Subject: Tracked carrier for our field equipment

Hello,

We look after embankments, orchards and solar parks, and we want our crews to stop carrying equipment over rough, wet ground. Please design a battery-driven, radio-controlled robot chassis on rubber tracks. One operator walks behind it. We would take about 150 a year.

It carries 50 kg of our equipment. The equipment frames bolt down along two lines 312 mm apart, with M6 slot nuts made for 8 mm slots. They draw up to 15 A at 48 V, talk over RS-485 and have a stop contact of their own.

It must pass an 800 mm gate and fit a van bay 1,150 mm long and 550 mm high, equipment removed. We would like it to weigh no more than 100 kg without equipment. Standing loaded, it needs 80 mm of clear height between the tracks, and a mean ground pressure below 10 kPa so that it doesn't rut wet grass.

With full load it should drive at 3.5 to 5 km/h, turn on the spot, and climb and hold on a 20 degree grass bank. A charge should last 1.5 hours at a mean draw of 900 W, our equipment included. It works in rain, in puddles 100 mm deep, and in air up to 35 °C.

The operator must be able to hit a stop button from behind. A stop, or loss of the radio signal, must cut the drive and hold the machine on the bank. Charging should not need the hull opened, and the battery and electrics should be reachable from above.

We know you as a small metal fabrication shop. At this volume there is no case for press tools, and one small mould is the most we would support.

Regards

## Design

**What the bank and the turn ask for**

I start with weight, because everything else hangs on it. My group estimates are tracks 15 kg, wheels and sprockets 13, frames and suspension 27, guards 5.5, hull 23, drives 19, battery 10.5 and electrics 5. That makes 118 kg, already over the wish for 100. I size everything for 168 kg with equipment, or 1,648 N.

On 20 degrees the slope takes 1,648 × sin 20° = 564 N. Rolling resistance at an assumed 0.1 adds about 155 N, so the bank needs 719 N from two tracks. Turning on the spot is harder for each track. With friction 0.7, a contact length of 735 mm and track centres 532 mm apart, each track must pull 0.7 × 1,648 × 735 / (4 × 532) = 398 N, plus 82 N of rolling.

The contact length is three wheel pitches of 245 mm. With tracks 148 mm wide the ground pressure is 1,648 / (2 × 0.735 × 0.148) = 7.6 kPa. Tracks 100 mm wide would give 11.2 kPa and fail.

**Fitting two drives between the tracks**

The hull goes between the tracks, where it keeps the battery low. A hull above them would leave more room, but it would raise the load and use up the 550 mm height. The hull is 350 mm wide, and the guards' screw heads bring the whole to 705 mm.

I want a 1 kW, 3,000 rpm motor for each track. In-line gearboxes on the sprocket axis are more efficient, but motor, brake and encoder are 140 + 42 + 24 = 206 mm long. Two make 412 mm, and the hull is 346 mm wide inside. So each motor lies lengthwise on a size 50 worm reducer of 20:1. At 78 % efficiency it gives 3.18 × 20 × 0.78 = 50 N m at 150 rpm.

Thirteen sprocket teeth on a 36.5 mm pitch move the belt 474 mm a turn, or 4.3 km/h. At a 75.5 mm cord radius the rated pull is 662 N a track. The driver's 50 A limit allows 95 N m, or 1,258 N. That covers turning on the bank, about 760 N on the harder-working track, for short spells, as far as the ground grips and the reducer's peak rating allows; both are to be checked.

I don't hang the sprocket on the reducer. I allow 1.8 kN there: the peak pull plus some 270 N of standing tension in each of the two runs. The 25 mm shaft runs in two 6205 bearings in an aluminium housing, 33 mm between centres, with the sprocket 41.5 mm beyond the outer one. That bearing sees 1,800 × 74.5 / 33 = 4.1 kN. A 6 mm doubler stiffens the hull wall, and a saddle pinned to the track frame backs the housing's nose, so the wall isn't bent by the belt. At peak torque the key presses on the hub with 7,600 N over 20 × 3 mm, or 127 MPa, which C45 stands.

The sprocket is 10 mm wear plate. Its teeth taper to 6 mm at the tips, to find the belt's 12 mm holes when a turn has pushed the belt aside.

**Keeping the belt on**

The sprocket sits high at the rear, out of stones and mud, and the idler high at the front. Four pairs of wheels a side carry the load. Fixed wheels would be lighter and cheaper, but the frame would rock on every root. I use eight swing arms, each with a coil-over shock and 18 degrees of travel, which is 34 mm at the wheel.

The belt's pull lifts the end wheels, so their springs need to be stiff. Their 760 N preload acts through a ratio of 0.61 and holds 466 N at each wheel pair. Four such pairs hold 1,864 N. The belt's standing tension takes some 420 N of that and the middle springs add 530 N, which leaves about 1,970 N, more than the loaded weight, so the chassis stands at full height. The middle springs are 27 N/mm, about 10 N/mm at the wheel.

A sprung idler would take up slack by itself, but in reverse the taut upper run pulls it back with about 1.5 times the track's pull, some 1.9 kN at peak. The idler therefore sits on a carrier pushed by an M12 screw and then clamped by four M8 screws. It moves 16 mm back and 14 forward. A pair of top rollers and a strip ahead of them carry the upper run.

**Hull, frames and how they are made**

The hull is 2 mm DC01. Nose, floor and tail are one laser-cut sheet with eight bends, closed by two welded side walls. Building it from flat plates would add a seam at every corner. Two 40 × 40 × 2.5 mm tubes under the floor carry the track frames. A quarter of the weight, 412 N, acts 114 mm outside the hull screw: 47 N m, or about 16 MPa where the screw holes weaken the tube.

Frame plates and arm cheeks are 4 mm S355, laser-cut; pins and spacers are turned. Bearing seats are bored after welding, because welding moves them. The one mould goes to the wheel: 20 a chassis make 3,000 a year, too many to turn. It is ribbed nylon with a reamed hub, pressed on a live 20 mm axle. Tracks, shocks, geared motors, bearings and the electrics, except the control board, are bought.

The equipment sits on two slotted aluminium rails, 465 mm long. Each has four M6 screws that pass the 1.5 mm deck and clamp through spacers to the hull rim, so the deck's seal never carries load. 490 N over eight screws is 61 N each.

**Power, stopping and heat**

A 48 V, 36 Ah pack holds 1,728 Wh. With 30 Ah it would be nearly 2 kg lighter, but too small once it has aged. Its 14 × 8 round cells of 4.5 Ah, 21 mm across and 70 mm high, stand in two layers of 8 × 7. That is about 180 × 160 × 145 mm, which leaves room for the protection board in a case of 244 × 220 × 192 mm. Its current goes through a 63 A fuse, an isolator and a contactor to the driver. The stop button, the equipment's contact and a contact in the charging socket lie in one loop that feeds contactor and brakes. The control board opens the same supply when the radio is lost.

Each spring-applied brake gives 4 N m, which is 80 N m at the sprocket before losses, or 1,060 N a track. The bank needs 282 N. The button faces up and back behind the tail, about 340 mm above the ground.

I allow 350 W of heat in the hull. A fan that moves 70 m³/h through its filter carries 23 W/K, so the air warms by 15 K at most, and by about 12 K with what the hull's skin sheds. The motor driver bolts to a 6 mm aluminium plate on the floor. Battery leads are 16 mm², motor leads 4 mm². No cable crosses a moving joint, and none runs on the lid.

**Building and servicing**

The welded hull gets its crossmembers first, then the track frames. The electrics go in as one plate, the geared motors are lowered in, and housings with their shafts follow from outside. Tracks, battery, deck, lid and guards come last. The front lid opens 110 degrees over the battery; the electrics further back need the rails, hinges, hinge cover and deck undone. A track goes on sideways, so the outer wheels, outer roller and sprocket have to wait until it is on. Since the wheels are pressed on, changing a track is workshop work.

**Check against the brief**

- Size: met, 705 × 1,010 × 471 mm.
- Mass: missed, 118 kg estimated against 100. Frames and suspension are the first place to save, but 18 kg is two thirds of what they weigh. My question to the buyer: will 118 kg do, or are fixed wheels, which save part of the excess, worth the rocking?
- Payload, slots and line spacing: met, 50 kg, 8 mm slots, 312 mm.
- Equipment supply: not shown yet for a steady 15 A in the heat. A fuse should carry only about three quarters of its rating for long, so one of 15 A would be good for a steady 11 A. I use 15 / 0.75 = 20 A, in a holder to match, but that leaves nothing for the 50 °C I expect in the hull, where a fuse carries less. The next size, 25 A, is to be worked out with its holder and wires, then tested hot.
- RS-485 and stop contact for the equipment: met.
- Clear height: met, 92 mm under the crossmembers standing loaded; 58 mm at full spring travel.
- Ground pressure: met, 7.6 kPa on the estimated mass.
- Speed: met, 4.3 km/h.
- Turning and the bank: met by calculation, 480 N and 360 N a track against 662 N; grip on wet grass is to be tested.
- Holding: met for the brakes, 1,060 N a track against 282 N; grip is to be tested, as above.
- Running time: met by calculation, 1,728 / 900 = 1.9 h when new and 1.54 h with the pack aged to 80 %, where 30 Ah would last 1.3 h. The margin is thin, so the running time is to be tested with an aged pack.
- Puddles: the fan's filter starts about 145 mm up, 111 at full spring travel. The wheel bearings do go under, and the parts list names plain 6204, which are open. It must call for sealed ones (2RS); their seals, and the wash at the filter, are to be tested.
- Rain, and heat at 35 °C: to be tested; I expect about 50 °C inside.
- Stop from behind and on lost signal: met by the circuit; the response is to be tested. At 340 mm the button makes a walking operator stoop, so the reach is to be tried too, and the button raised on a post if it fails.
- Charging closed and access from above: met, with rails and deck unscrewed for the electrics.
- Tooling: one small mould and no press tools; met if a stock track of this width, pitch and length and a stock profile for the rails can be had.

The weak spots come from my own choices, and they stay open. The stiff end wheels lift the chassis over a stone that a middle wheel would swallow. In hard reverse I estimate 12 to 16 mm of belt slack, and the teeth need 19 to climb out, so that margin needs a test. A hand or a trouser leg could be drawn in where the belt meets the wheels, idler and sprocket, so the guards cover those places from outside. Each is an aluminium plate on five brackets that reaches past the belt's inner face at the front, top and rear. Along the wheels it ends in a 2 mm rubber skirt, where a plate would dig into the ground as the springs give their 34 mm. The plate's ends stand free for about 185 mm. At 3 mm thick it takes some 100 N there to press them on to the belt; 2 mm would give way at 30 N. Someone who leans on them presses harder, so they still need a stay. The belt can run 3 mm aside before its guide teeth meet the wheels, which leaves 2 mm to the skirt. The skirt hangs free for 75 mm and yields to a light push, so it screens the wheels but won't stop a hand or a leg that presses on it. That risk isn't settled, nor is the inner side, where nothing covers the idler ahead of the nose or the wheels under the floor. A firmer skirt and inner guards have to be worked out. A sign on each guard and the manual must also tell people to keep clear of the tracks while the drive is live. Whether mud still falls out and the skirt keeps clear of the belt is to be tested.

**What still waits**

The weight waits for the buyer's answer; until then the model that follows keeps its sprung wheels. Its release waits for the changes to the guards, the equipment's fuse and the wheel bearings, and for the tests, those of the guards first.

design.py (build123d, millimetres) builds the pieces and their assembly, and ends with product, the parts list, where each made piece names the folder of its shop programs. Its other words: bodies: what moves as one, the first standing still; joins: how the copies of a body hold; joints: a tree, each at 0 in the pose drawn; stops: copies that meet at the end of a range; loops: pins that close a linkage; couples: gears, screws, belts and cables; followers: pushed along until they touch; rolls: how it runs on the floor; springs: their two ends; cables: drawn only; order: each copy with the way it comes from, and how far; show: about six seconds of the product at work; along: threaded on before the wire is fixed; slings: cloth or cord fast to two bodies; carries: the load of its use; yearly: how many are made in a year; spec: the ratings, loads, sizes and flows of such a product; drives: what moves each axis; tools: tool points with their payload. Part 1 of 4:

FILE: design.py
"""Rubber-tracked skid-steer robot chassis, 48 V. x runs across, the nose points to -y, the left side is +x."""
import math
from collections import defaultdict

from build123d import *


# ---------------------------------------------------------------- hull, lid and deck
HULL_HALF = 175
SHEET, BEND_R = 2, 2
INSIDE = HULL_HALF - SHEET
FLOOR_Z, RIM_Z = 132, 440
NOSE_Y, NOSE_LOW, NOSE_HIGH = -488, 238, 355
FLOOR_FRONT, FLOOR_REAR = -400, 335
TAIL_Y, TAIL_LOW, TAIL_HIGH, TAIL_RIM_Y = 412, 348, 404, 378
HINGE_Y, HINGE_Z = -134, 447
LID_SLOPE, LID_OPEN = 9.5, 110
FRONT_RIM, REAR_RIM = 18, 32  # flanges under the lid and under the deck
NOSE_RIM, TAIL_RIM = 20, 33
SEAL_GAP, FOAM_T, CORNER_SEAL_T, SPACER_D = 2, 3, 5, 12
STRIP_W, STRIP_T, STRIP_LAND = 16, 1.5, 2
LID_T, LID_R, LID_HALF, LID_SKIRT, LID_EAR, LID_GAP = 1.5, 1.5, 177.5, 17, 33, 7
TAB_LONG, TAB_HALF, TAB_GAP = 41, 155, 3
DECK_HALF, DECK_FRONT, DECK_REAR, DECK_SKIRT, DECK_EAR = 179.7, -126, 377, 19, 32
DECK_T = LID_T
DECK_Z = RIM_Z + SEAL_GAP + DECK_T
DECK_SCREWS = [(x, 360) for x in (-70, 70)]
MAST_HOLES = [(x, y) for x in (-48, 48) for y in (275, 332)]
RAIL_X, RAIL_FRONT, RAIL_LONG, RAIL_W, RAIL_H, RAIL_SLOT, RAIL_FLOOR = 156, -110, 465, 30, 27, 8, 6
RAIL_SCREWS = [18 + 143 * k for k in range(4)]
RAIL_FLUTES, FLUTE = (7, 13.5, 20), 0.5
COVER_HALF, COVER_T, COVER_W = 169, 2, 22
BAR_W, BAR_T, BAR_OFFSET = 12, 4, 16
BAR_SCREWS = (-138, -46, 46, 138)
LEAF_T, LEAF_W, LEAF_STUDS = 2, 14, (22, 37)
LID_LEAF, DECK_LEAF = 242, 314  # directions of the two leaves from the pin
LAMP_X, LAMP_Z, LAMP_BARREL = 114, 307, 48
HOOD_D, HOOD_T, HOOD_LONG, HOOD_SHORT = 70, 1.5, 61, 23
VISOR_LOW, VISOR_HIGH = -12, 26  # the hood sweeps out to its peak between these heights
HOOD_FLANGE, HOOD_SCREWS = 82, 68
SOCKET_Z, SOCKET_FLANGE, SOCKET_SCREWS, SOCKET_CAP, SOCKET_BARREL = 279, 70, 53, 60, 44
LATCH_X, KEEPER_T, KEEPER_SCREWS, KEEPER_BACK = 56, 1.5, 18, 11
LATCH_REACH, LATCH_PIVOT, LATCH_WIRE, LATCH_BAIL, LATCH_OPEN = 22, 7, 2.5, (-6, 5), 130
LATCH_HOLES = (-10, -28)
STAY_X, STAY_EYE, STAY_LONG, STAY_TUBE = -146, (-179, 415), 265, 146  # gas spring
STAY_EYE_HALF, STAY_POST_D, STAY_SPARE = 3.2, 25, 3  # it is so far short of full stroke when the tether stops the lid
STAY_PIN, STAY_TAP, STAY_SPACER = 6, 10, 5  # the spacer keeps the tube off its lug
LUG_T, LUG_LONG = 2, 56
TETHER_D, TETHER_FOOT, TETHER_REACH = 4, (-405, 345), 215
STAY_POST_LONG = INSIDE + STAY_X - STAY_EYE_HALF

# ---------------------------------------------------------------- track and wheels
TRACK_X, TRACK_W, BELT_T, LUG_H, HORN_H, LINKS = 266, 148, 10, 16, 24, 64
LUG_PHASE, BOW_R = 30, 700  # at rest the stiff belt bows out behind the sprocket
SIPES, SEAM_LINKS = (-5, 0, 5), 8
WHEEL_R, WHEEL_W, WHEEL_IN, WHEEL_HUB, WHEEL_WALL, WHEEL_RIBS = 62.5, 30, 34, 24.5, 3, 12
WHEEL_PITCH = 245
WHEEL_Z = LUG_H + BELT_T + WHEEL_R
WHEEL_YS = [(k - 1.5) * WHEEL_PITCH for k in range(4)]
IDLER_Y, IDLER_Z = -458, 225
DRIVE_Y, DRIVE_Z = 260, 342
SPROCKET_ROOT, SPROCKET_TEETH, SPROCKET_T, SPROCKET_PCD = 70.5, 13, 10, 61
TOOTH_H, TOOTH_W, TOOTH_FLANK = 14, 14.4, 13  # the teeth pass right through the belt, which needs 19 of slack to climb them
TOOTH_TAPER, TAPER_HIGH = 2, 8  # off each side of a tooth toward its tip, to lead it into the hole of a belt that runs off centre
ROLLER_Y, ROLLER_R, ROLLER_W, ROLLER_IN, ROLLER_LIP = -10, 30, 14, 32, 26
CAP_D, CAP_T, CAP_PCD, CAP_PILOT = 40, 2.5, 44, 2.8
AXLE_COLLAR, COLLAR_D = 9, 26
AXLE_HALF = WHEEL_IN + WHEEL_HUB
AXLE_END, WHEEL_BORE = 19.96, 19.9  # the bearings slide over the ends; the reamed wheels are pressed on
B6201, B6204, B6205 = (12, 32, 10), (20, 47, 14), (25, 52, 15)  # bore, outside, width
WHEEL_NECK = WHEEL_IN - AXLE_COLLAR / 2 - B6204[2]  # the hub reaches in to the bearing's inner ring
BOSS_D, BOSS_W, BOSS_LIP = 55, 48, 42
PRESS = 0.02  # P9 keyways are so much under size
SEAT_47, SEAT_52, END_FLOAT = B6204[1] + 0.01, B6205[1] + 0.01, 0.3  # H7: the standing outer rings slide in by hand, and float so much under the circlip
SEAT_32 = B6201[1] - 0.08  # in acetal, with the cap behind the ring
SEAT_20, SEAT_25 = B6204[0] + 0.01, B6205[0] + 0.01  # ground to k5
SPACER_SHORT = 0.1  # a ring between the outer rings is so much shorter than the collar between the inner ones
WHEEL_SPACER = (42, B6204[1] - 0.2, AXLE_COLLAR - SPACER_SHORT)  # bore, outside, length
CLIP_47, CLIP_52 = (1.75, 49.5, 2), (2, 55, 2.15)  # DIN 472 ring, groove diameter, groove width

# ---------------------------------------------------------------- track frame and suspension
PLATE_T, GAP = 4, 48
PLATE_OUT = GAP / 2 + PLATE_T
EDGE_DROP, EAR_DROP = 28, 19  # under the upper run: the plates' top edge, clear of the guide teeth when the belt lies on its guide, and the top roller's ear
BOGIE_YS = (-WHEEL_PITCH, WHEEL_PITCH)
PIVOT_OFFSET, PIVOT_Z, ARM_SWING = 22, 142, 18
ARM_RUN, ARM_DROP = WHEEL_PITCH / 2 - PIVOT_OFFSET, PIVOT_Z - WHEEL_Z
ARM_LONG, ARM_ANGLE = math.hypot(ARM_RUN, ARM_DROP), math.degrees(math.atan2(ARM_DROP, ARM_RUN))
ARM_HALF, ARM_LUG, CHEEK_GAP = 18, (70, 32), 16
PIN_D, PIN_THREAD, PIN_DRILL = 15.95, 16, 19
SLEEVE_D, SLEEVE_BORE, SLEEVE_W = 28, 18, 45.8
SHOCK_LONG, SHOCK_OFFSET, SHOCK_SEATS = 125, 30, (23, 101)
# The track's pull lifts the end wheels, so their springs are stiff. With 200 N on a wheel, the rated 662 N lift the front arm 2 degrees and leave 5 of belt slack,
# and the peak of 1258 N 9 degrees and 12; the rear arm stays down.
MIDDLE_SPRING, END_SPRING = (26, 36), (25, 38)  # inside and outside
CROSS_TUBE, CROSS_WALL, CROSS_END_T, CROSS_BOLTS, CROSS_BOLT_Z, CROSS_HULL_X = 40, 2.5, 6, 36, 102, 152
CROSS_ACCESS = 16  # the screw's head passes the lower wall, so it clamps solid metal
CROSS_Z = FLOOR_Z - CROSS_TUBE / 2
CROSS_HALF = TRACK_X - PLATE_OUT - CROSS_END_T
STANDOFFS = [(-165, 262), (130, 225)]
STANDOFF_D, STANDOFF_LONG = 22, TRACK_X - PLATE_OUT - HULL_HALF
BRACE = (ROLLER_Y, 298)
SADDLE_PINS, SADDLE_WRAP = [(148, 290), (166, 257), (245, 243)], (150, 300)
SADDLE_DOWELS, DOWEL_D, DOWEL_LONG = [(157, 273.5), (245, 225)], 6, 12
CARRIER_HALF, CARRIER_PLAY = 35, 0.1  # play on each face of a cheek while the clamp screws are loose
CHEEK_IN = GAP / 2 - CARRIER_PLAY - PLATE_T
BLOCK_LONG, BLOCK_HIGH, BLOCK_HALF, BLOCK_Y = 30, 50, CHEEK_IN - CARRIER_PLAY, IDLER_Y + 66
TENON_W, TENON_H, TENON_PLAY = 12, 3.5, 0.2
BLOCK_SCREWS = [(0, z) for z in (-16, 16)]
SLACKEN, TAKE_UP = 16, 14  # the idler's travel back and forward; forward it takes up 22 of belt
JACK_LONG, JACK_PITCH, JACK_NUT, LOCK_SLEEVE = 90, 1.75, 6, (13, 20, 16)  # the sleeve's bore, outside and length

# ---------------------------------------------------------------- guards
GUARD_X, GUARD_T = 347, 3
GUARD_OUTLINE = [(-590, 278, 76), (-468, 95, 6), (443, 95, 6), (402, 250, 30), (304, 433, 82)]  # past the belt's inner face, but within its lugs
SKIRT_T, SKIRT_OUTLINE = 2, [(-472, 113), (-414, 20, 10), (410, 20, 10), (441, 78, 10), (437, 113)]
SKIRT_HOLES = [(100 * k, 104) for k in range(-4, 5)]
SLOT_W, SLOT_Z, SLOT_PITCH = 8, 201, 20.5
SLOT_STACKS = [(-309, -261, 2), (-225, -175, 3), (-139, -80, 4), (-42, 37, 5), (85, 174, 6)]
HATCH_START, HATCH_RISE, HATCH_PITCH, HATCH_COUNT = (-318, 151), (18, 24), 30.4, 16
SLANTS = [((-442, 226), (-364, 145), SLOT_W), ((-411, 229), (-360, 178), SLOT_W), ((-368, 219), (-357, 208), SLOT_W), ((219, 155), (227, 155), 4)]
BRACKETS = [("Front bracket", -358, 233, 1), ("Guard bracket", -219, 174, -1), ("Guard bracket", 213, 174, -1), ("Guard bracket", 264, 199, -1), ("Upper bracket", 117, 334, 1)]  # y, z, span above or below
BRACKET_SIZES = {"Front bracket": (30, 19), "Guard bracket": (30, -40), "Upper bracket": (45, -40)}  # width, and the foot's holes from the span
BRACKET_T, BRACKET_R, BRACKET_OUTER, BRACKET_SCREWS = 5, 5, 17, 16
BRACKET_SPAN = GUARD_X - TRACK_X - PLATE_OUT
GUIDE_Y, GUIDE_LONG, GUIDE_T, GUIDE_DROP, GUIDE_SCREWS, GUIDE_SCREW_DROP = -155, 140, 3, 8, 100, 30

# ---------------------------------------------------------------- drives
DOUBLER_T, DOUBLER, PILOT_D, DRIVE_PCD, REDUCER_TAP = 6, 104, 70, 85, 10  # size 50 worm reducer: pilot 70, 4 x M8 x 10 on 85
REGISTER, HOUSING_PILOT_D = PILOT_D + 0.02, PILOT_D - 0.02  # one H7 bore in the doubler centres both reducer and housing
REDUCER_HALF, WORM_OFFSET, INPUT_FACE, RATIO = 43.5, 50, 80, 20
REDUCER_X = INSIDE - DOUBLER_T - REDUCER_HALF
MOTOR_SQUARE, MOTOR_LONG, MOTOR_PCD, BRAKE_D, BRAKE_LONG, ENCODER_LONG = 80, 140, 90, 76, 42, 24  # frame 80: pilot 70, shaft 19
HOUSING_FLANGE, HOUSING_FLANGE_T, HOUSING_D, HOUSING_PILOT, HOUSING_LONG, HOUSING_HOLE = 104, 8, 64, 5, 69, 8.5
HOUSING_X = HULL_HALF  # metal on bare metal: the four M8 hold 300 N m by friction
O_RING, O_GROOVE = (71, 1.5), (70.6, 74.6, 1.15)  # bore and cord; inside, outside and depth: squeezed 23 %, filled 77 %
BEARING_ZS = (9, 42)  # from the housing's flange face
DRIVE_SPACER = (47, B6205[1] - 0.2, BEARING_ZS[1] - BEARING_ZS[0] - B6205[2] - SPACER_SHORT)
SEAL = (30, 47, 7)
SHAFT_D, SHAFT_COLLAR = 25, 31
HOLLOW_HALF, FLOAT = 46, 0.5  # the reducer's hollow shaft is 92 long, and floats so much each way on the drive shaft
SHAFT_FROM, SHAFT_TO = REDUCER_X - HOLLOW_HALF - HOUSING_X - FLOAT, 107.5
HUB_FROM, HUB_TO, HUB_D, HUB_FLANGE, HUB_FLANGE_T = 71, 108, 40, 76, 12
SPROCKET_AT = TRACK_X - SPROCKET_T / 2 - HOUSING_X
KEY_W, KEY_H, KEY_DEEP, HUB_KEYWAY, KEY_LONG = 8, 7, 4, 3.3, 28  # DIN 6885
SLIP = 0.01  # a side, on the shaft's ends
KEY_ZS = (REDUCER_X - HOUSING_X, 89)

# ---------------------------------------------------------------- electrics
FLOOR_TOP = FLOOR_Z + SHEET
BATTERY, BATTERY_Y, PAD_T, PAD_FREE = (244, 220, 192), -282, 3, 4  # the strap squeezes the pad
HANDLE, HANDLE_Y = (120, 16, 38), 55
PLUGS = {"plus": (-8, 92), "minus": (24, 92), "charge": (0, -92)}  # on top of the battery
PLUG_H = 10
BATTERY_Z = FLOOR_TOP + SHEET + PAD_T
BATTERY_TOP = BATTERY_Z + BATTERY[2]
STRAP_W, STRAP_STUD = 56, 143
STRAP_HOLES = [(x, y) for x in (-STRAP_STUD, STRAP_STUD) for y in (-14, 14)]  # ahead of the gas spring, so a socket goes straight down to each nut
HEAT_PLATE, HEAT_Y, HEAT_T = (260, 365), 23, 6
HEAT_TOP = FLOOR_TOP + HEAT_T
HEAT_STUDS = [(x, y) for x in (-118, 118) for y in (-147, 193)]
FOOT_T = 3
UNITS = {  # place on the heat plate, and screw holes about it
    "Motor driver": ((0, 125), [(x, y) for x in (-89, 89) for y in (-45, 45)]),
    "Converter": ((72, 5), [(-43, 0), (43, 0)]),
    "Contactor": ((62, -80), [(-35, 0), (35, 0)]),
    "Fuse holder": ((-8, -108), [(0, -36), (0, 36)]),
    "Precharge resistor": ((62, -119), [(-29, 0), (29, 0)]),
    "Precharge relay": ((62, -144), [(-29, 0), (29, 0)]),
    "Return diode": ((62, -42), [(-29, 0), (29, 0)]),
    "Receiver": ((-72, -100), [(-28, 0), (28, 0)]),
}
UNIT_SHAPES = {  # foot, body, radius and height of a post, and the posts
    "Motor driver": ((190, 130), (164, 130, 44), (7, 6), {"left motor": (45, 30), "right motor": (-45, 30), "plus": (20, -48), "minus": (-20, -48),
                                                         "left encoder": (62, -20), "right encoder": (-62, -20), "bus": (-57, -52), "enable": (8, 52)}),
    "Converter": ((98, 40), (74, 74, 32), (4, 4), {"plus": (-20, -20), "minus": (-20, 20), "out": (5, 5)}),
    "Contactor": ((82, 24), (54, 58), (6, 10), {"in": (-13, 0), "out": (13, 0)}),
    "Fuse holder": ((24, 84), (28, 58, 28), (5, 6), {"in": (0, -19), "out": (0, 19)}),
    "Precharge resistor": ((68, 16), (46, 15, 15), (2, 3), {"in": (-13, 0), "out": (13, 0)}),
    "Precharge relay": ((68, 16), (42, 26, 28), (2, 3), {"in": (13, 0), "out": (0, 0), "coil": (-13, 0)}),
    "Return diode": ((68, 16), (46, 16, 20), (3, 4), {"cathode": (-13, 0), "anode": (13, 0)}),
    "Receiver": ((66, 16), (45, 28, 16), (3, 3), {"aerial": (-14, 0), "signal": (14, 0)}),
}
CHARGE_FUSE_AT, CHARGE_FUSE, CHARGE_FUSE_STUDS, CHARGE_FUSE_POSTS = (-415, 348), (42, 20, 22), (-29, 29), (-13, 13)  # on the right wall, under the lid
BOARD, BOARD_AT, BOARD_T, BOARD_LIFT = (104, 96), (-66, -12), 1.6, 8
BOARD_HOLES = [(x, y) for x in (-47, 47) for y in (-43, 43)]
TERMINALS = {  # keyed headers on the control board, of one series and pin count for each pin-out
    "J1": (16, -17), "J2": (16, 41), "J3": (32, -17), "J4": (32, 41), "J5": (0, 41),
    "J6": (0, -17), "J7": (-15, -17), "J8": (-31, -17), "J9": (-18, 41),
    "J11": (-7.5, -41), "J12": (-31, -41), "J13": (16, -41), "J14": (32, -41),
}
CLIP_WALL, CLIP_REACH, CLIP_TAB = 1.5, 7.5, 1.6
LAMP_RUN, AERIAL_RUN = 200, 177  # heights of the cables along the walls
LAMP_CLIPS = [(y, LAMP_RUN) for y in (-195, -365)]
WALL_CLIPS = {1: LAMP_CLIPS, -1: LAMP_CLIPS + [(y, AERIAL_RUN) for y in (-345, -215, -45, 190)]}
POST_AT, POST_W, POST_HOLES, POST_CLIPS = (-2.5, 48), 20, (14, 27), {-1: 316, 1: 292}  # holds the isolator's two leads, one on each side

# ---------------------------------------------------------------- rear wall
ISOLATOR_AT, PAYLOAD_AT, PAYLOAD_FUSE_AT = (-58, 45), (58, 38), (58, 76)  # x, and distance down the rear wall
PANEL_HOLE, STUD_HOLE, PAYLOAD_DEEP, PAYLOAD_FUSE_DEEP = 22.3, 12.3, 25, 30
STOP_TILT, POD_TOP, POD_W, POD_ABOVE, POD_BELOW = 35, 12, 60, 20, 22  # the stop button stands clear behind the tail, and faces up by so many degrees
POD_WINDOW, POD_WINDOW_AT = (48, 60), (0, 46)
AERIAL_X, AERIAL_D, AERIAL_H = -90, 42, 14  # on the tail's upper bevel, level with the deck
FAN_AT, FAN_SIDE, FAN_DEEP, FAN_SCREWS, FAN_FLANGE, FAN_BORE, FAN_HUB, FAN_BASE = (0, 153), 120, 38, 105, 5, 115.6, 54, 4.5
FAN_RINGS = (70, 85, 100)
OUTLETS, OUTLET_SIDE, OUTLET_SCREWS, OUTLET_BORE = [(x, 55) for x in (-124, 124)], 80, 71.5, 76
FILTER_FLANGE, FILTER_H, LOUVRE_W, LOUVRE_PITCH = 4, 10, 5, 7

EDGE_BREAK = 0.3  # cut edges that a hand meets are brushed, milled or tumbled before coating
CLEAR = {3: 3.4, 4: 4.5, 5: 5.5, 6: 6.6, 8: 9}
CLINCH = {3: (4.2, 6.3, 1.5), 4: (5.4, 7.9, 2), 6: (8.7, 11, 4)}  # shank, body, height
WASHER_T = {4: 0.8, 6: 1.6}  # washers bridge the holes that clear the weld studs' flanges
COARSE = {3: 0.5, 4: 0.7, 5: 0.8, 6: 1, 8: 1.25, 12: 1.75}
UP = (Align.CENTER, Align.CENTER, Align.MIN)
DOWN = (Align.CENTER, Align.CENTER, Align.MAX)
FLIP = Rot(180, 0, 0)


# ================================================================ plane geometry
def polar(r, angle, centre=(0, 0)):
    return centre[0] + r * math.cos(math.radians(angle)), centre[1] + r * math.sin(math.radians(angle))


def heading(a, b):
    return math.degrees(math.atan2(b[1] - a[1], b[0] - a[0]))


def turned(point, angle, centre=(0, 0)):
    return polar(math.dist(point, centre), heading(centre, point) + angle, centre)


def ring_of(count, diameter, start=45):
    return [polar(diameter / 2, start + 360 * k / count) for k in range(count)]


def square_of(side):
    return [(x * side / 2, y * side / 2) for x in (-1, 1) for y in (-1, 1)]


def turn_at(a, b, c):
    return (heading(b, c) - heading(a, b) + 180) % 360 - 180


def beside(points, offset):
    """The line that runs at an offset to the left of an open line."""
    out = [polar(offset, heading(*points[:2]) + 90, points[0])]
    for a, b, c in zip(points, points[1:], points[2:]):
        half = turn_at(a, b, c) / 2
        out.append(polar(offset / math.cos(math.radians(half)), heading(a, b) + half + 90, b))
    return out + [polar(offset, heading(*points[-2:]) + 90, points[-1])]


def outline(corners):
    """A face through corners (x, y) or (x, y, radius)."""
    if sum(a[0] * b[1] - a[1] * b[0] for a, b in zip(corners, corners[1:] + corners[:1])) < 0:
        corners = corners[::-1]
    runs = []
    for a, b, c in zip(corners[-1:] + corners, corners, corners[1:] + corners[:1]):
        radius, half = (b[2] if len(b) > 2 else 0), turn_at(a, b, c) / 2
        back = radius * abs(math.tan(math.radians(half)))
        crown = polar(math.hypot(back, radius) - radius, heading(a, b) + half + math.copysign(90, half), b)
        runs.append((polar(-back, heading(a, b), b), crown, polar(back, heading(b, c), b)))
    edges = []
    for run, following in zip(runs, runs[1:] + runs[:1]):
        if math.dist(run[0], run[2]) > 1e-6:
            edges.append(Edge.make_three_point_arc(*run))
        if math.dist(run[2], following[0]) > 1e-6:
            edges.append(Edge.make_line(run[2], following[0]))
    return Face(Wire(edges))


def bent(points, thickness, radius):
    """The section of a bent sheet that lies to the left of its mould line."""
    turns = [turn_at(*three) for three in zip(points, points[1:], points[2:])]
    near = [0, *(radius + thickness * (turn > 0) for turn in turns), 0]
    far = [0, *(radius + thickness * (turn < 0) for turn in turns), 0]
    return outline([(*p, r) for p, r in zip(points, near)] + [(*p, r) for p, r in zip(beside(points, thickness), far)][::-1])


def section(profile):
    """A half section (radius, z), ready to revolve about Z."""
    return Plane.XZ * outline(profile)


def across(x, y, z, way=1, turn=0):
    """A place whose z points along way * X, and whose x stands at an angle from +Y toward +Z."""
    return Location(Plane((x, y, z), x_dir=(0, *polar(1, turn)), z_dir=(way, 0, 0)))


# ================================================================ sizes that follow
BEVEL = (RIM_Z - NOSE_HIGH - (HINGE_Y - NOSE_Y) * math.tan(math.radians(LID_SLOPE))) / (1 - math.tan(math.radians(LID_SLOPE)))
BROW, KINK = (NOSE_Y + BEVEL, NOSE_HIGH + BEVEL), (HINGE_Y, RIM_Z)
LID_LONG = math.dist(BROW, KINK)
HULL_LINE = [BROW, (NOSE_Y, NOSE_HIGH), (NOSE_Y, NOSE_LOW), (FLOOR_FRONT, FLOOR_Z), (FLOOR_REAR, FLOOR_Z),
             (TAIL_Y, TAIL_LOW), (TAIL_Y, TAIL_HIGH), (TAIL_RIM_Y, RIM_Z)]
SLOPE = Location((0, *KINK), (LID_SLOPE, 0, 0))  # the sloping rim, from its rear end
NOSE = Location(Plane((0, NOSE_Y, 0), x_dir=(1, 0, 0), z_dir=(0, -1, 0)))
TAIL_ANGLE = heading((TAIL_Y, TAIL_LOW), (FLOOR_REAR, FLOOR_Z))
TAIL = Location(Plane((0, TAIL_Y, TAIL_LOW), x_dir=(1, 0, 0), z_dir=(0, *polar(1, TAIL_ANGLE + 90))))
TAIL_BEVEL = Location(Plane((0, (TAIL_Y + TAIL_RIM_Y) / 2, (TAIL_HIGH + RIM_Z) / 2), x_dir=(1, 0, 0), z_dir=(0, *polar(1, heading(*HULL_LINE[-2:]) - 90))))
POD_TURN = STOP_TILT - TAIL_ANGLE - 90
POD = TAIL * Pos(0, POD_TOP) * Rot(POD_TURN, 0, 0) * Pos(0, POD_ABOVE)
AERIAL = TAIL_BEVEL * Pos(AERIAL_X, 0)
FAN_HOLES = [(FAN_AT[0] + u, FAN_AT[1] + v) for u, v in square_of(FAN_SCREWS)]
OUTLET_HOLES = [(x + u, y + v) for x, y in OUTLETS for u, v in square_of(OUTLET_SCREWS)]
LID_TOP = SEAL_GAP + LID_T
TAB_TURN = 45 - LID_SLOPE
TAB_ROOT = (-LID_LONG + (LID_TOP * math.cos(math.radians(TAB_TURN)) - TAB_GAP - LID_T) / math.sin(math.radians(TAB_TURN)), LID_TOP)
TAB = Location((0, *TAB_ROOT), (TAB_TURN, 0, 0))  # the lid's front tab, in the lid's own frame
HOOK_DEEP = KEEPER_T + LID_R
TAB_TOP = (SLOPE * TAB).position
HOOK_ALONG = (TAB_TOP.Y - NOSE_Y + LATCH_BAIL[1]) * math.sqrt(2) - HOOK_DEEP
LATCH_Z = (SLOPE * TAB * Pos(0, -HOOK_ALONG, HOOK_DEEP)).position.Z - (LID_R - LATCH_WIRE / 2) - (LATCH_REACH - LATCH_WIRE / 2) + 0.05
HINGE = (HINGE_Y, HINGE_Z)
LID_STUDS = [turned((p[0] - HINGE_Y, p[1] - RIM_Z), -LID_SLOPE) for p in (polar(r, LID_LEAF, HINGE) for r in LEAF_STUDS)]
DECK_STUDS = [polar(r, DECK_LEAF, HINGE) for r in LEAF_STUDS]
STAY_OPEN = turned(STAY_EYE, -LID_OPEN, HINGE)
STAY_STROKE = math.dist(STAY_EYE, STAY_OPEN)
STAY_FOOT = polar(STAY_LONG - STAY_SPARE, heading(STAY_OPEN, STAY_EYE), STAY_OPEN)
STAY_ON_LID = turned((STAY_EYE[0] - HINGE_Y, STAY_EYE[1] - RIM_Z), -LID_SLOPE)
TETHER_EYE = turned((HINGE_Y - TETHER_REACH, RIM_Z + STAY_ON_LID[1]), LID_SLOPE, KINK)
TETHER_LONG = math.dist(TETHER_FOOT, turned(TETHER_EYE, -LID_OPEN, HINGE))
NOSE_SCREWS = [(x + u, LAMP_Z + v) for x in (-LAMP_X, LAMP_X) for u, v in square_of(HOOD_SCREWS)] + [(u, SOCKET_Z + v) for u, v in square_of(SOCKET_SCREWS)]
LATCH_SCREWS = [(x, LATCH_Z + h) for x in (-LATCH_X, LATCH_X) for h in LATCH_HOLES]
STRAP_STUDS = [(x, BATTERY_Y + y) for x, y in STRAP_HOLES]
FLOOR_STUDS = HEAT_STUDS + STRAP_STUDS
CROSS_SCREWS = [(x, y) for y in BOGIE_YS for x in (-CROSS_HULL_X, CROSS_HULL_X)]

# The track's inner face runs round these circles, anticlockwise in (y, z).
LAST_WHEEL, DRIVE = (WHEEL_YS[3], WHEEL_Z), (DRIVE_Y, DRIVE_Z)
BOW_SIDES = (BOW_R - WHEEL_R + 0.1, math.dist(LAST_WHEEL, DRIVE), BOW_R - SPROCKET_ROOT + 0.1)
BOW_TURN = math.degrees(math.acos((BOW_SIDES[0] ** 2 + BOW_SIDES[1] ** 2 - BOW_SIDES[2] ** 2) / (2 * BOW_SIDES[0] * BOW_SIDES[1])))
BOW = polar(BOW_SIDES[0], heading(LAST_WHEEL, DRIVE) + BOW_TURN, LAST_WHEEL)
LOOP = [((WHEEL_YS[0], WHEEL_Z), WHEEL_R), (LAST_WHEEL, WHEEL_R), (BOW, BOW_R), (DRIVE, SPROCKET_ROOT), ((IDLER_Y, IDLER_Z), WHEEL_R)]
BENDS = len(LOOP)
NORMALS = [heading(a, b) - math.degrees(math.acos((ra - rb) / math.dist(a, b))) for (a, ra), (b, rb) in zip(LOOP, LOOP[1:] + LOOP[:1])]
RUNS = [math.sqrt(math.dist(a, b) ** 2 - (ra - rb) ** 2) for (a, ra), (b, rb) in zip(LOOP, LOOP[1:] + LOOP[:1])]
WRAPS = [math.radians((NORMALS[(k + 1) % BENDS] - NORMALS[k]) % 360) * (LOOP[(k + 1) % BENDS][1] + BELT_T / 2) for k in range(BENDS)]
LINK_PITCH = (sum(RUNS) + sum(WRAPS)) / LINKS
RUN_SLOPE = (NORMALS[3] - 90) % 360


def on_track(distance):
    """A point of the track's inner face, and the outward direction there, at a distance along the cords."""
    distance %= LINK_PITCH * LINKS
    for k in range(BENDS):
        (centre, radius), (following, its_radius) = LOOP[k], LOOP[(k + 1) % BENDS]
        if distance < RUNS[k]:
            return polar(distance, NORMALS[k] + 90, polar(radius, NORMALS[k], centre)), NORMALS[k]
        distance -= RUNS[k]
        if distance < WRAPS[k]:
            normal = NORMALS[k] + math.degrees(distance / (its_radius + BELT_T / 2))
            return polar(its_radius, normal, following), normal
        distance -= WRAPS[k]


def under_run(y, depth):
    """The point at y that lies a depth under the track's upper run."""
    return y, IDLER_Z + (WHEEL_R - depth) / math.cos(math.radians(RUN_SLOPE)) + (y - IDLER_Y) * math.tan(math.radians(RUN_SLOPE))


MESH_LINK = math.ceil((sum(RUNS[:3]) + sum(WRAPS[:2]) - LUG_PHASE) / LINK_PITCH) + 0.5
SPROCKET_TURN = on_track(LUG_PHASE + MESH_LINK * LINK_PITCH)[1]
ROLLER_AT = under_run(ROLLER_Y, ROLLER_R - 0.3)  # the belt's weight lies on it
GUIDE_AT = under_run(GUIDE_Y, GUIDE_DROP)
GUIDE_HOLES = [polar(s * GUIDE_SCREWS / 2, RUN_SLOPE, polar(GUIDE_SCREW_DROP, RUN_SLOPE - 90, GUIDE_AT)) for s in (-1, 1)]
ARMS = [(y, way) for y in BOGIE_YS for way in (-1, 1)]  # a leading and a trailing arm at each crossmember
LUG_AT = turned(ARM_LUG, -ARM_ANGLE)
SHOCK_TOP = (SHOCK_OFFSET - PIVOT_OFFSET, LUG_AT[1] + math.sqrt(SHOCK_LONG ** 2 - (LUG_AT[0] + PIVOT_OFFSET - SHOCK_OFFSET) ** 2))
SHOCK_STROKE = SHOCK_LONG - math.dist(SHOCK_TOP, turned(LUG_AT, ARM_SWING))
PIVOTS = [(y + way * PIVOT_OFFSET, PIVOT_Z) for y, way in ARMS]
SHOCK_BOLTS = [(y + way * SHOCK_OFFSET, PIVOT_Z + SHOCK_TOP[1]) for y, way in ARMS]
CROSS_PINS = [(y + way * CROSS_BOLTS, CROSS_BOLT_Z) for y, way in ARMS]
FRAME_PINS = PIVOTS + [BRACE] + CROSS_PINS + STANDOFFS + SADDLE_PINS
BLOCK_HOLES = [(BLOCK_Y + y, IDLER_Z + z) for y, z in BLOCK_SCREWS]
GUARD_HOLES = [(y + s * BRACKET_SCREWS / 2, z) for _, y, z, _ in BRACKETS for s in (-1, 1)]
BRACKET_HOLES = [(y + s * BRACKET_SCREWS / 2, z + way * (BRACKET_OUTER + BRACKET_SIZES[name][1])) for name, y, z, way in BRACKETS for s in (-1, 1)]
UNIT_SCREWS = [(x + u, y + v) for (x, y), holes in UNITS.values() for u, v in holes] + [(POST_AT[0] + u, POST_AT[1]) for u in POST_HOLES]
WALL_STUDS = {s: [(y, z - 2 - CLIP_REACH) for y, z in clips] for s, clips in WALL_CLIPS.items()}
FUSE_STUDS = [(CHARGE_FUSE_AT[0] + y, CHARGE_FUSE_AT[1]) for y in CHARGE_FUSE_STUDS]
POST_SCREWS = {s: z - s * (4 + CLIP_REACH) for s, z in POST_CLIPS.items()}
BOARD_POSTS = [(BOARD_AT[0] + u, BOARD_AT[1] + v) for u, v in BOARD_HOLES]
BOARD_Z = HEAT_TOP + BOARD_LIFT


# ================================================================ hull
def cut_edges(part, thickness):
    """The square edges that the laser leaves along the outline of a folded sheet, on both its faces."""
    normals = defaultdict(list)
    for face in part.faces():
        for edge in face.edges():
            if not edge.is_closed and abs(edge.length - thickness) > 0.01:
                normals[edge].append(face.normal_at(edge @ 0.5))
    return ShapeList(edge for edge, pair in normals.items() if pair[0].get_angle(pair[-1]) > 45)


def make_hull_belly():
    """Nose, floor and tail, folded from one sheet."""
    line = [polar(NOSE_RIM, LID_SLOPE, BROW), *HULL_LINE, (TAIL_RIM_Y - TAIL_RIM, RIM_Z)]
    nose_holes = [([(x, LAMP_Z) for x in (-LAMP_X, LAMP_X)], LAMP_BARREL + 0.5), ([(0, SOCKET_Z)], SOCKET_BARREL + 1), (NOSE_SCREWS, CLINCH[4][0]), (LATCH_SCREWS, CLINCH[3][0])]
    tail_holes = [([ISOLATOR_AT, PAYLOAD_AT], PANEL_HOLE), ([PAYLOAD_FUSE_AT], STUD_HOLE), ([FAN_AT], FAN_BORE), (FAN_HOLES, CLEAR[4]), (OUTLETS, OUTLET_BORE), (OUTLET_HOLES, CLINCH[4][0])]
    with BuildPart() as belly:
        extrude(Plane.YZ * bent(line, SHEET, BEND_R), amount=INSIDE, both=True)
        for wall, holes in ((NOSE, nose_holes), (TAIL, tail_holes), (AERIAL, [([(0, 0)], STUD_HOLE)])):
            for places, d in holes:
                with Locations(*[wall * Pos(p) for p in places]):
                    Hole(d / 2, 2 * SHEET)
        with BuildSketch(TAIL * Pos(POD_WINDOW_AT)):
            RectangleRounded(*POD_WINDOW, 4)
        extrude(amount=-SHEET, mode=Mode.SUBTRACT)
        for places, z, d in ((CROSS_SCREWS, FLOOR_Z, CLEAR[8]), (DECK_SCREWS, RIM_Z, CLINCH[6][0])):
            with Locations(*[(*p, z) for p in places]):
                Hole(d / 2, 2 * SHEET)
    return belly.part


def hull_side(blank):
    """The left wall with its two rim flanges; its corner gaps are welded up."""
    drop = SHEET + BEND_R
    edge = beside([(TAIL_RIM_Y, RIM_Z), KINK, BROW], drop)
    brow = polar(drop / math.sin(math.radians(TAB_TURN)), 225, BROW)
    tail = polar(drop / abs(math.sin(math.radians(heading(*HULL_LINE[-2:])))), heading(*HULL_LINE[:-3:-1]), HULL_LINE[-1])
    rim = lambda width: bent([(HULL_HALF, -drop - 1), (HULL_HALF, 0), (HULL_HALF - width, 0)], SHEET, BEND_R)
    with BuildPart() as side:
        extrude(Plane.YZ.offset(INSIDE) * outline([brow, *[(*p, drop) for p in HULL_LINE[1:-1]], tail, edge[1]]), amount=SHEET)
        if not blank:  # outside, along nose, floor and tail; the inner edge is welded
            under_rims = lambda cut: any(math.dist((v.Y, v.Z), edge[1]) < 0.01 for v in cut.vertices())
            chamfer([cut for cut in side.edges().group_by(Axis.X)[-1] if not under_rims(cut)], EDGE_BREAK)
        extrude(Pos(0, HINGE_Y + 2, RIM_Z) * (Plane.XZ * rim(REAR_RIM)), amount=HINGE_Y + 2.5 - TAIL_RIM_Y + TAIL_RIM)
        extrude(SLOPE * Pos(0, -2, 0) * (Plane.XZ * rim(FRONT_RIM)), amount=LID_LONG - NOSE_RIM - 2.5)
        with Locations(*[(RAIL_X, RAIL_FRONT + y, RIM_Z) for y in RAIL_SCREWS]):
            Hole(CLINCH[6][0] / 2, 2 * SHEET)
        with BuildSketch(Plane.YZ.offset(INSIDE)):
            with Locations((DRIVE_Y, DRIVE_Z)):
                Circle(PILOT_D / 2 + 0.15)
                with Locations(*ring_of(4, DRIVE_PCD)):
                    Circle(CLEAR[8] / 2)
            with Locations(*STANDOFFS):
                Circle(CLEAR[8] / 2)
        extrude(amount=SHEET, mode=Mode.SUBTRACT)
        if not blank:  # the free edges of the two rims
            chamfer(cut_edges(side.part, SHEET).filter_by(Plane.YZ).filter_by_position(Axis.X, 0, INSIDE - drop), EDGE_BREAK)
    return side.part


def make_hull_side_left(blank=False):
    return hull_side(blank)


def make_hull_side_right(blank=False):
    return mirror(hull_side(blank), Plane.YZ)


def make_tail_strip(blank=False):
    """Laps the wall along the tail's corner seam."""
    line = [polar(-2 * STRIP_LAND - 2, TAIL_ANGLE, HULL_LINE[-4]), *HULL_LINE[-3:-1], polar(STRIP_W, heading(*HULL_LINE[:-3:-1]), HULL_LINE[-1])]
    with BuildPart() as strip:
        extrude(outline([(*p, 2) for p in beside(line, STRIP_LAND) + beside(line, STRIP_LAND + STRIP_W)[::-1]]), amount=STRIP_T)
        if not blank:
            chamfer(strip.edges().group_by(Axis.Z)[-1], EDGE_BREAK)
    return strip.part


def make_doubler(bore=REGISTER):  # stiffens the wall under the drive
    with BuildPart() as doubler:
        with BuildSketch():
            RectangleRounded(DOUBLER, DOUBLER, 20)
            Circle(bore / 2, mode=Mode.SUBTRACT)
            with Locations(*ring_of(4, DRIVE_PCD)):
                Circle(CLEAR[8] / 2, mode=Mode.SUBTRACT)
        extrude(amount=DOUBLER_T)
    return doubler.part


def hood_section(half, depth, top, thickness, radius):
    return Plane.XZ * bent([(half, top - depth), (half, top), (-half, top), (-half, top - depth)], thickness, radius)


def make_stop_pod():
    """Holds the stop button; its corners are welded up, and its open side to the rear wall."""
    half, drop, slope = POD_W / 2, SHEET + BEND_R, math.tan(math.radians(POD_TURN))
    wall, inside = (lambda depth: depth / slope - POD_ABOVE), POD_BELOW - SHEET
    leg, deep = drop + 1, (inside + POD_ABOVE) * slope
    with BuildPart() as pod:
        extrude(Plane.YZ * bent([(POD_BELOW, -deep), (POD_BELOW, 0), (wall(SHEET), 0)], SHEET, BEND_R), amount=half - drop, both=True)
        extrude(Pos(0, POD_BELOW - drop, 0) * hood_section(half, leg, 0, SHEET, BEND_R), amount=POD_BELOW - drop - wall(leg))
        for x in (half - SHEET, -half):
            extrude(Plane.YZ.offset(x) * outline([(wall(leg), -leg), (inside, -leg), (inside, -deep)]), amount=SHEET)
        with Locations((0, inside + SHEET / 2, -leg)):
            Box(POD_W - 2 * SHEET - 0.6, SHEET, deep - leg, align=DOWN)
        Hole(PANEL_HOLE / 2, 2 * SHEET)
    return pod.part


def make_lid(blank=False):
    """In the frame of the sloping rim: y = 0 at the hinge."""
    front, flat_half = TAB_ROOT[0] + 3, LID_HALF - LID_T - LID_R
    skirt, ear = LID_TOP - LID_SKIRT, LID_TOP - LID_EAR
    with BuildPart() as lid:
        extrude(Pos(0, -LID_GAP, 0) * hood_section(LID_HALF, LID_EAR, LID_TOP, LID_T, LID_R), amount=-front - LID_GAP)
        cut = [(front, LID_TOP - 4), (front + 14, skirt), (-33, skirt, 3), (-29, ear), (-29, ear - 5), (front - 5, ear - 5), (front - 5, LID_TOP - 4)]
        extrude(Plane.YZ * outline(cut), amount=LID_HALF, both=True, mode=Mode.SUBTRACT)
        tab = [(front + 1, LID_TOP), TAB_ROOT, polar(TAB_LONG, 180 + TAB_TURN, TAB_ROOT)]
        extrude(Plane.YZ * bent(tab, LID_T, LID_R), amount=flat_half, both=True)
        for s in (-1, 1):  # the tab narrows toward its edge
            corner = [(s * flat_half, -3), (s * TAB_HALF, -TAB_LONG), (s * LID_HALF, -TAB_LONG), (s * LID_HALF, -3)]
            extrude(TAB * outline(corner), amount=-LID_T, mode=Mode.SUBTRACT)
        with Locations(*[TAB * Pos(x + s * KEEPER_SCREWS / 2, KEEPER_BACK - HOOK_ALONG) for x in (-LATCH_X, LATCH_X) for s in (-1, 1)]):
            Hole(CLINCH[3][0] / 2, 2 * LID_T)
        with Locations(*[(x, -BAR_OFFSET, LID_TOP) for x in BAR_SCREWS]):
            Hole(CLINCH[4][0] / 2, 2 * LID_T)
        with Locations(*[across(0, *p) for p in LID_STUDS]):
            Hole(2)
        if not blank:  # all but the two notches between tab and skirts
            chamfer(cut_edges(lid.part, LID_T).filter_by(lambda edge: abs(edge.center().Y - front) > 2 * (LID_T + LID_R)), EDGE_BREAK)
    return lid.part


def make_deck(blank=False):
    skirt, ear = DECK_Z - DECK_SKIRT, DECK_Z - DECK_EAR
    with BuildPart() as deck:
        extrude(Pos(0, DECK_REAR, 0) * hood_section(DECK_HALF, DECK_EAR, DECK_Z, DECK_T, LID_R), amount=DECK_REAR - DECK_FRONT)
        cut = [(DECK_FRONT + 26, ear), (DECK_FRONT + 38, skirt, 3), (DECK_REAR + 1, skirt), (DECK_REAR + 1, ear - 1), (DECK_FRONT + 26, ear - 1)]
        extrude(Plane.YZ * outline(cut), amount=DECK_HALF, both=True, mode=Mode.SUBTRACT)
        with Locations(*[(s * RAIL_X, RAIL_FRONT + y) for s in (-1, 1) for y in RAIL_SCREWS], *DECK_SCREWS):
            Hole(CLEAR[6] / 2, 2 * DECK_Z)
        with Locations(*[(x, HINGE_Y + BAR_OFFSET) for x in BAR_SCREWS], *MAST_HOLES):
            Hole(CLINCH[4][0] / 2, 2 * DECK_Z)
        with Locations(*[across(0, *p) for p in DECK_STUDS]):
            Hole(2)
        if not blank:
            chamfer(cut_edges(deck.part, DECK_T), EDGE_BREAK)
    return deck.part


def u_seal(inner, outer, open_end, inner_end, outer_end):
    half = [(inner, open_end), (outer, open_end), (outer, outer_end, 4)]
    return outline(half + [(-p[0], *p[1:]) for p in half[::-1]] + [(-inner, inner_end, 4), (inner, inner_end, 4)])


def make_lid_seal():
    with BuildPart() as seal:
        extrude(u_seal(HULL_HALF - FRONT_RIM + 1, INSIDE - BEND_R, -LID_GAP, NOSE_RIM - LID_LONG - 2, 4 - LID_LONG), amount=FOAM_T)
    return seal.part


def make_deck_seal():  # soft sponge, so that the thin deck squeezes it between its screws too
    with BuildPart() as seal:
        extrude(u_seal(HULL_HALF - REAR_RIM + 2, INSIDE - BEND_R, DECK_FRONT, TAIL_RIM_Y - TAIL_RIM + 2, DECK_REAR - 2), amount=FOAM_T)
        with Locations(*[(s * RAIL_X, RAIL_FRONT + y) for s in (-1, 1) for y in RAIL_SCREWS], *DECK_SCREWS):
            Hole(SPACER_D / 2 + 0.25)
    return seal.part


def make_seal_spacer():  # the deck's screws clamp through it, and it sets the seal's squeeze at a third
    with BuildPart() as spacer:
        Cylinder(SPACER_D / 2, SEAL_GAP, align=UP)
        Hole(CLEAR[6] / 2)
    return spacer.part


def make_corner_seal():  # fills the gap between the two rim seals, under the hinge cover
    with BuildPart() as seal:
        Box(12, LID_GAP + DECK_FRONT - HINGE_Y, CORNER_SEAL_T, align=UP)
    return seal.part


def rail_section():
    """30 wide, with an 8 slot for M6 slot nuts and fluted sides."""
    mouth, room, lip = RAIL_SLOT / 2, 8.5, RAIL_H - 4
    flutes = [p for z in RAIL_FLUTES for p in ((RAIL_W / 2, z - 2 * FLUTE, 0), (RAIL_W / 2 - FLUTE, z, 0), (RAIL_W / 2, z + 2 * FLUTE, 0))]
    half = [(RAIL_W / 2, 0, 1), *flutes, (RAIL_W / 2, RAIL_H, 1), (mouth, RAIL_H, 0.5), (mouth, lip, 0.5), (room, lip, 1), (room, RAIL_FLOOR, 1)]
    return half + [(-x, z, r) for x, z, r in half[::-1]]


def make_rail():
    with BuildPart() as rail:
        extrude(Plane.XZ * outline(rail_section()), amount=-RAIL_LONG)
        chamfer(rail.faces().filter_by(Axis.Y).edges(), EDGE_BREAK)  # the sawn ends are brushed
        with Locations(*[(0, y, RAIL_H) for y in RAIL_SCREWS]):
            CounterBoreHole(CLEAR[6] / 2, 5.5, 5)
    return rail.part


def make_hinge_cover():
    """Rubber strip that keeps rain out of the gap between lid and deck."""
    kink = ((DECK_Z - RIM_Z - LID_TOP / math.cos(math.radians(LID_SLOPE))) / math.tan(math.radians(LID_SLOPE)) + HINGE_Y, DECK_Z)
    front = (SLOPE * Pos(0, -COVER_W, LID_TOP)).position
    with BuildPart() as cover:
        extrude(Plane.YZ * bent([(front.Y, front.Z), kink, (HINGE_Y + COVER_W, DECK_Z)], COVER_T, 20), amount=COVER_HALF, both=True)
        with Locations(*[SLOPE * Pos(x, -BAR_OFFSET, LID_TOP) for x in BAR_SCREWS], *[Pos(x, HINGE_Y + BAR_OFFSET, DECK_Z) for x in BAR_SCREWS]):
            Hole(CLEAR[4] / 2, 2 * COVER_T)
    return cover.part


def make_cover_bar():
    with BuildPart() as bar:
        Box(2 * COVER_HALF, BAR_W, BAR_T, align=UP)
        with Locations(*[(x, 0) for x in BAR_SCREWS]):
            Hole(CLEAR[4] / 2)
    return bar.part


def make_hinge_leaf():
    with BuildPart() as leaf:
        with BuildSketch():
            SlotCenterPoint((LEAF_STUDS[1] / 2, 0), (0, 0), LEAF_W)
            Circle(2.6, mode=Mode.SUBTRACT)
            with Locations(*[(x, 0) for x in LEAF_STUDS]):
                Circle(CLEAR[4] / 2, mode=Mode.SUBTRACT)
        extrude(amount=LEAF_T)
    return leaf.part


def make_keeper():
    """Hook for the latch's bail; y = 0 where the hook begins to bend."""
    turn, neck, wide = 120, 5, KEEPER_SCREWS / 2 + 5
    corner = (-HOOK_DEEP * math.tan(math.radians(turn / 2)), 0)
    with BuildPart() as keeper:
        extrude(Plane.YZ * bent([polar(HOOK_DEEP * math.tan(math.radians(turn / 2)) + 5, 180 - turn, corner), corner, (KEEPER_BACK, 0)], KEEPER_T, LID_R), amount=neck, both=True)
        with BuildSketch():
            with Locations((0, KEEPER_BACK)):
                RectangleRounded(2 * wide, 12, 3)
            with Locations(*[(s * KEEPER_SCREWS / 2, KEEPER_BACK) for s in (-1, 1)]):
                SlotOverall(CLEAR[3] + 2, CLEAR[3], rotation=90, mode=Mode.SUBTRACT)  # sets the squeeze of the seal
        extrude(amount=KEEPER_T)
    return keeper.part


def make_stay_lug():  # welded under the lid
    drop = SEAL_GAP - STAY_ON_LID[1]
    with BuildPart() as lug:
        extrude(Plane.XZ * bent([(20, 0), (0, 0), (0, -drop - 9)], LUG_T, LUG_T), amount=LUG_LONG / 2, both=True)
        with Locations(across(0, 0, -drop)):
            Hole(3.1)
    return lug.part


def post_profile():
    r, pin, end = STAY_POST_D / 2, STAY_PIN / 2, STAY_POST_LONG + 2 * STAY_EYE_HALF
    return [(pin - 0.3, end), (pin, end - 0.3), (pin, STAY_POST_LONG), (r - 0.5, STAY_POST_LONG), (r, STAY_POST_LONG - 0.5), (r, 0)]


def make_stay_post():  # welded inside the wall; the eye of the gas spring or the tether turns on its pin
    end = post_profile()[0][1]
    with BuildPart() as post:
        revolve(section([(0, 0), (0, end - STAY_TAP - 2), (1.65, end - STAY_TAP - 2), (1.65, end - STAY_TAP), (2, end - STAY_TAP), (2, end), *post_profile()]), Axis.Z)
    return post.part

def make_lamp_hood():
    r, third = HOOD_D / 2 + 1, (VISOR_HIGH - VISOR_LOW) / 3
    with BuildPart() as hood:
        revolve(section([(HOOD_D / 2 - HOOD_T, 0), (HOOD_D / 2, 0), (HOOD_D / 2, HOOD_LONG), (HOOD_D / 2 - HOOD_T, HOOD_LONG)]), Axis.Z)
        with BuildSketch(Plane.YZ):
            with BuildLine():
                Bezier((VISOR_LOW, HOOD_SHORT), (VISOR_LOW + third, HOOD_SHORT), (VISOR_HIGH - third, HOOD_LONG), (VISOR_HIGH, HOOD_LONG))
                Polyline((VISOR_HIGH, HOOD_LONG), (VISOR_HIGH, HOOD_LONG + 1), (-r, HOOD_LONG + 1), (-r, HOOD_SHORT), (VISOR_LOW, HOOD_SHORT))
            make_face()
        extrude(amount=r, both=True, mode=Mode.SUBTRACT)
    return hood.part


def make_hood_flange():
    with BuildPart() as flange:
        with BuildSketch():
            RectangleRounded(HOOD_FLANGE, HOOD_FLANGE, 6)
            Circle(HOOD_D / 2 - 5, mode=Mode.SUBTRACT)
            with Locations(*square_of(HOOD_SCREWS)):
                Circle(CLEAR[4] / 2, mode=Mode.SUBTRACT)
        extrude(amount=SHEET)
    return flange.part


# ================================================================ track frames
def make_crossmember():
    with BuildPart() as tube:
        with BuildSketch(Plane.YZ):
            RectangleRounded(CROSS_TUBE, CROSS_TUBE, 2 * CROSS_WALL)
            RectangleRounded(CROSS_TUBE - 2 * CROSS_WALL, CROSS_TUBE - 2 * CROSS_WALL, CROSS_WALL, mode=Mode.SUBTRACT)
        extrude(amount=CROSS_HALF, both=True)
        with Locations(*[Pos(s * CROSS_HULL_X, 0, -CROSS_TUBE / 2) * FLIP for s in (-1, 1)]):
            CounterBoreHole(CLEAR[8] / 2, CROSS_ACCESS / 2, CROSS_TUBE / 2)
    return tube.part


def make_crossmember_end():
    with BuildPart() as end:
        with BuildSketch():
            with Locations((0, -2)):
                RectangleRounded(2 * CROSS_BOLTS + 24, CROSS_TUBE + 9, 6)
            Circle(5, mode=Mode.SUBTRACT)  # vent and drain
            with Locations(*[(s * CROSS_BOLTS, CROSS_BOLT_Z - CROSS_Z) for s in (-1, 1)]):
                Circle(CLEAR[8] / 2, mode=Mode.SUBTRACT)
        extrude(amount=CROSS_END_T)
    return end.part


def make_frame_plate():
    low = CROSS_BOLT_Z - 14
    corners = [(-412, 192, 6), (-385, 192, 10), (-372, 168, 15), (-305, 160, 20), (-295, low, 12), (-195, low, 12), (-175, 155, 15), (175, 155, 15), (195, low, 12), (295, low, 12),
               (292, 257, 14), (180, 257, 20), (148, 324, 8), (88, 324, 8), (72, 285, 15), (30, 285, 15), (*under_run(6, EAR_DROP), 12), (*under_run(-24, EAR_DROP), 12),
               (*under_run(-38, EDGE_DROP), 12), (*under_run(-378, EDGE_DROP), 8), (-390, 258, 10), (-412, 258, 6)]
    windows = [[(-364, 187, 8), (-303, 187, 8), (-303, 277, 10), (-336, 271, 8), (-336, 242, 6), (-364, 242, 6)],  # a spanner reaches the tension screw and its nut here
               [(-185, 178, 12), (-30, 178, 12), (-30, 312, 12), (-135, 290, 12), (-135, 240, 12), (-185, 240, 12)], [(-282, 262, 6), (-205, 262, 6), (-205, 288, 6), (-282, 278, 6)],
               [(-8, 178, 12), (108, 178, 12), (108, 263, 12), (-8, 263, 12)], [(150, 175, 10), (190, 175, 10), (190, 235, 10), (150, 235, 10)],
               [(-285, 165, 8), (-245, 165, 8), (-245, 222, 8), (-285, 222, 8)], [(238, 165, 8), (275, 165, 8), (275, 210, 8), (238, 210, 8)]]
    with BuildPart() as plate:
        extrude(outline(corners), amount=PLATE_T)
        extrude([outline(w) for w in windows], amount=PLATE_T, mode=Mode.SUBTRACT)
        for places, d in ((FRAME_PINS + BLOCK_HOLES, 8.4), (SHOCK_BOLTS, 8.2), ([ROLLER_AT], 6.4), (SADDLE_DOWELS, DOWEL_D), (BRACKET_HOLES + GUIDE_HOLES, 4)):
            with Locations(*places):
                Hole(d / 2)
    return plate.part


def tapped_end(z, way):
    """Half section of a blind M8 hole in an end face at z, from the axis outward."""
    return [(0, z + way * PIN_DRILL), (3.4, z + way * PIN_DRILL), (3.4, z + way * PIN_THREAD), (4, z + way * PIN_THREAD), (4, z)]


def make_frame_pin():  # spaces the plates and is an arm's pivot
    r = PIN_D / 2
    with BuildPart() as pin:
        revolve(section([*tapped_end(0, 1), (r - 0.5, 0), (r, 0.5), (r, GAP - 0.5), (r - 0.5, GAP), *tapped_end(GAP, -1)[::-1]]), Axis.Z)
    return pin.part


def tube_profile(bore, outside, low, high, edge=0.5):
    return [(bore / 2, low), (outside / 2 - edge, low), (outside / 2, low + edge), (outside / 2, high - edge), (outside / 2 - edge, high), (bore / 2, high)]


def make_standoff():  # ties the frame to the hull wall
    with BuildPart() as standoff:
        revolve(section(tube_profile(CLEAR[8], STANDOFF_D, 0, STANDOFF_LONG)), Axis.Z)
    return standoff.part


def make_arm_cheek():
    x, y = ARM_LUG
    with BuildPart() as cheek:
        with BuildSketch():
            add(outline([(-ARM_HALF, -ARM_HALF, ARM_HALF), (ARM_LONG, -ARM_HALF), (ARM_LONG, ARM_HALF), (x + 10, ARM_HALF, 4), (x + 10, y + 10, 10),
                         (x - 10, y + 10, 10), (x - 10, ARM_HALF, 4), (-ARM_HALF, ARM_HALF, ARM_HALF)]))
            Circle(SLEEVE_D / 2 + 0.1, mode=Mode.SUBTRACT)
            with Locations((ARM_LONG, 0)):
                Circle(BOSS_D / 2, mode=Mode.SUBTRACT)
            with Locations(ARM_LUG):
                Circle(4.2, mode=Mode.SUBTRACT)
        extrude(amount=PLATE_T)
    return cheek.part


def make_pivot_sleeve():
    with BuildPart() as sleeve:
        revolve(section(tube_profile(SLEEVE_BORE, SLEEVE_D, -SLEEVE_W / 2, SLEEVE_W / 2)), Axis.Z)
        chamfer(sleeve.edges().filter_by(GeomType.CIRCLE).sort_by(SortBy.RADIUS)[:2], 0.3)
    return sleeve.part


def make_bearing_boss():  # two 6204 between a shoulder and a circlip
    seat, end, r = AXLE_COLLAR / 2 + B6204[2], BOSS_W / 2, SEAT_47 / 2
    groove = seat + END_FLOAT + CLIP_47[0]
    with BuildPart() as boss:
        revolve(section([(BOSS_LIP / 2, -end), *tube_profile(0, BOSS_D, -end, end)[1:-1], (r + 0.5, end), (r, end - 0.5), (r, groove), (CLIP_47[1] / 2, groove),
                         (CLIP_47[1] / 2, groove - CLIP_47[2]), (r, groove - CLIP_47[2]), (r, -seat), (BOSS_LIP / 2, -seat)]), Axis.Z)
    return boss.part


def make_bearing_spacer(bore, outside, long):  # a pair of bearings is pushed in and out through it, not through its balls
    with BuildPart() as spacer:
        revolve(section(tube_profile(bore, outside, 0, long)), Axis.Z)
    return spacer.part


def make_wheel_spacer():
    return make_bearing_spacer(*WHEEL_SPACER)


def make_drive_spacer():
    return make_bearing_spacer(*DRIVE_SPACER)


def axle_profile():
    seat = AXLE_COLLAR / 2 + B6204[2] + 1
    half = [(AXLE_END / 2 - 0.6, AXLE_HALF), (AXLE_END / 2, AXLE_HALF - 0.6), (AXLE_END / 2, seat + 0.3), (SEAT_20 / 2, seat), (SEAT_20 / 2, AXLE_COLLAR / 2), (COLLAR_D / 2, AXLE_COLLAR / 2)]
    return half + [(r, -z) for r, z in half[::-1]]


def make_axle():  # turns with its two wheels
    with BuildPart() as axle:
        revolve(section([*tapped_end(AXLE_HALF, -1), *axle_profile(), *tapped_end(-AXLE_HALF, 1)[::-1]]), Axis.Z)
    return axle.part


def wheel_face():
    """The dished outside, from the tread's open edge to the hub."""
    return [(WHEEL_R, 0), (WHEEL_R - 0.3, WHEEL_W), (53, WHEEL_W), (39, 18), (29.5, 18), (27.5, WHEEL_HUB), (0, WHEEL_HUB)]


def wheel_envelope():
    face = wheel_face()
    return section([(0, 0), face[0], *[(*p, r) for p, r in zip(face[1:-1], (2.5, 3, 4, 1, 1.5))], face[-1]])


def wheel_pilots():
    return [Solid.make_cone(CAP_PILOT / 2 - 0.05, CAP_PILOT / 2 + 0.04, 8, Plane((*p, WHEEL_HUB - 8))) for p in ring_of(4, CAP_PCD, 0)]
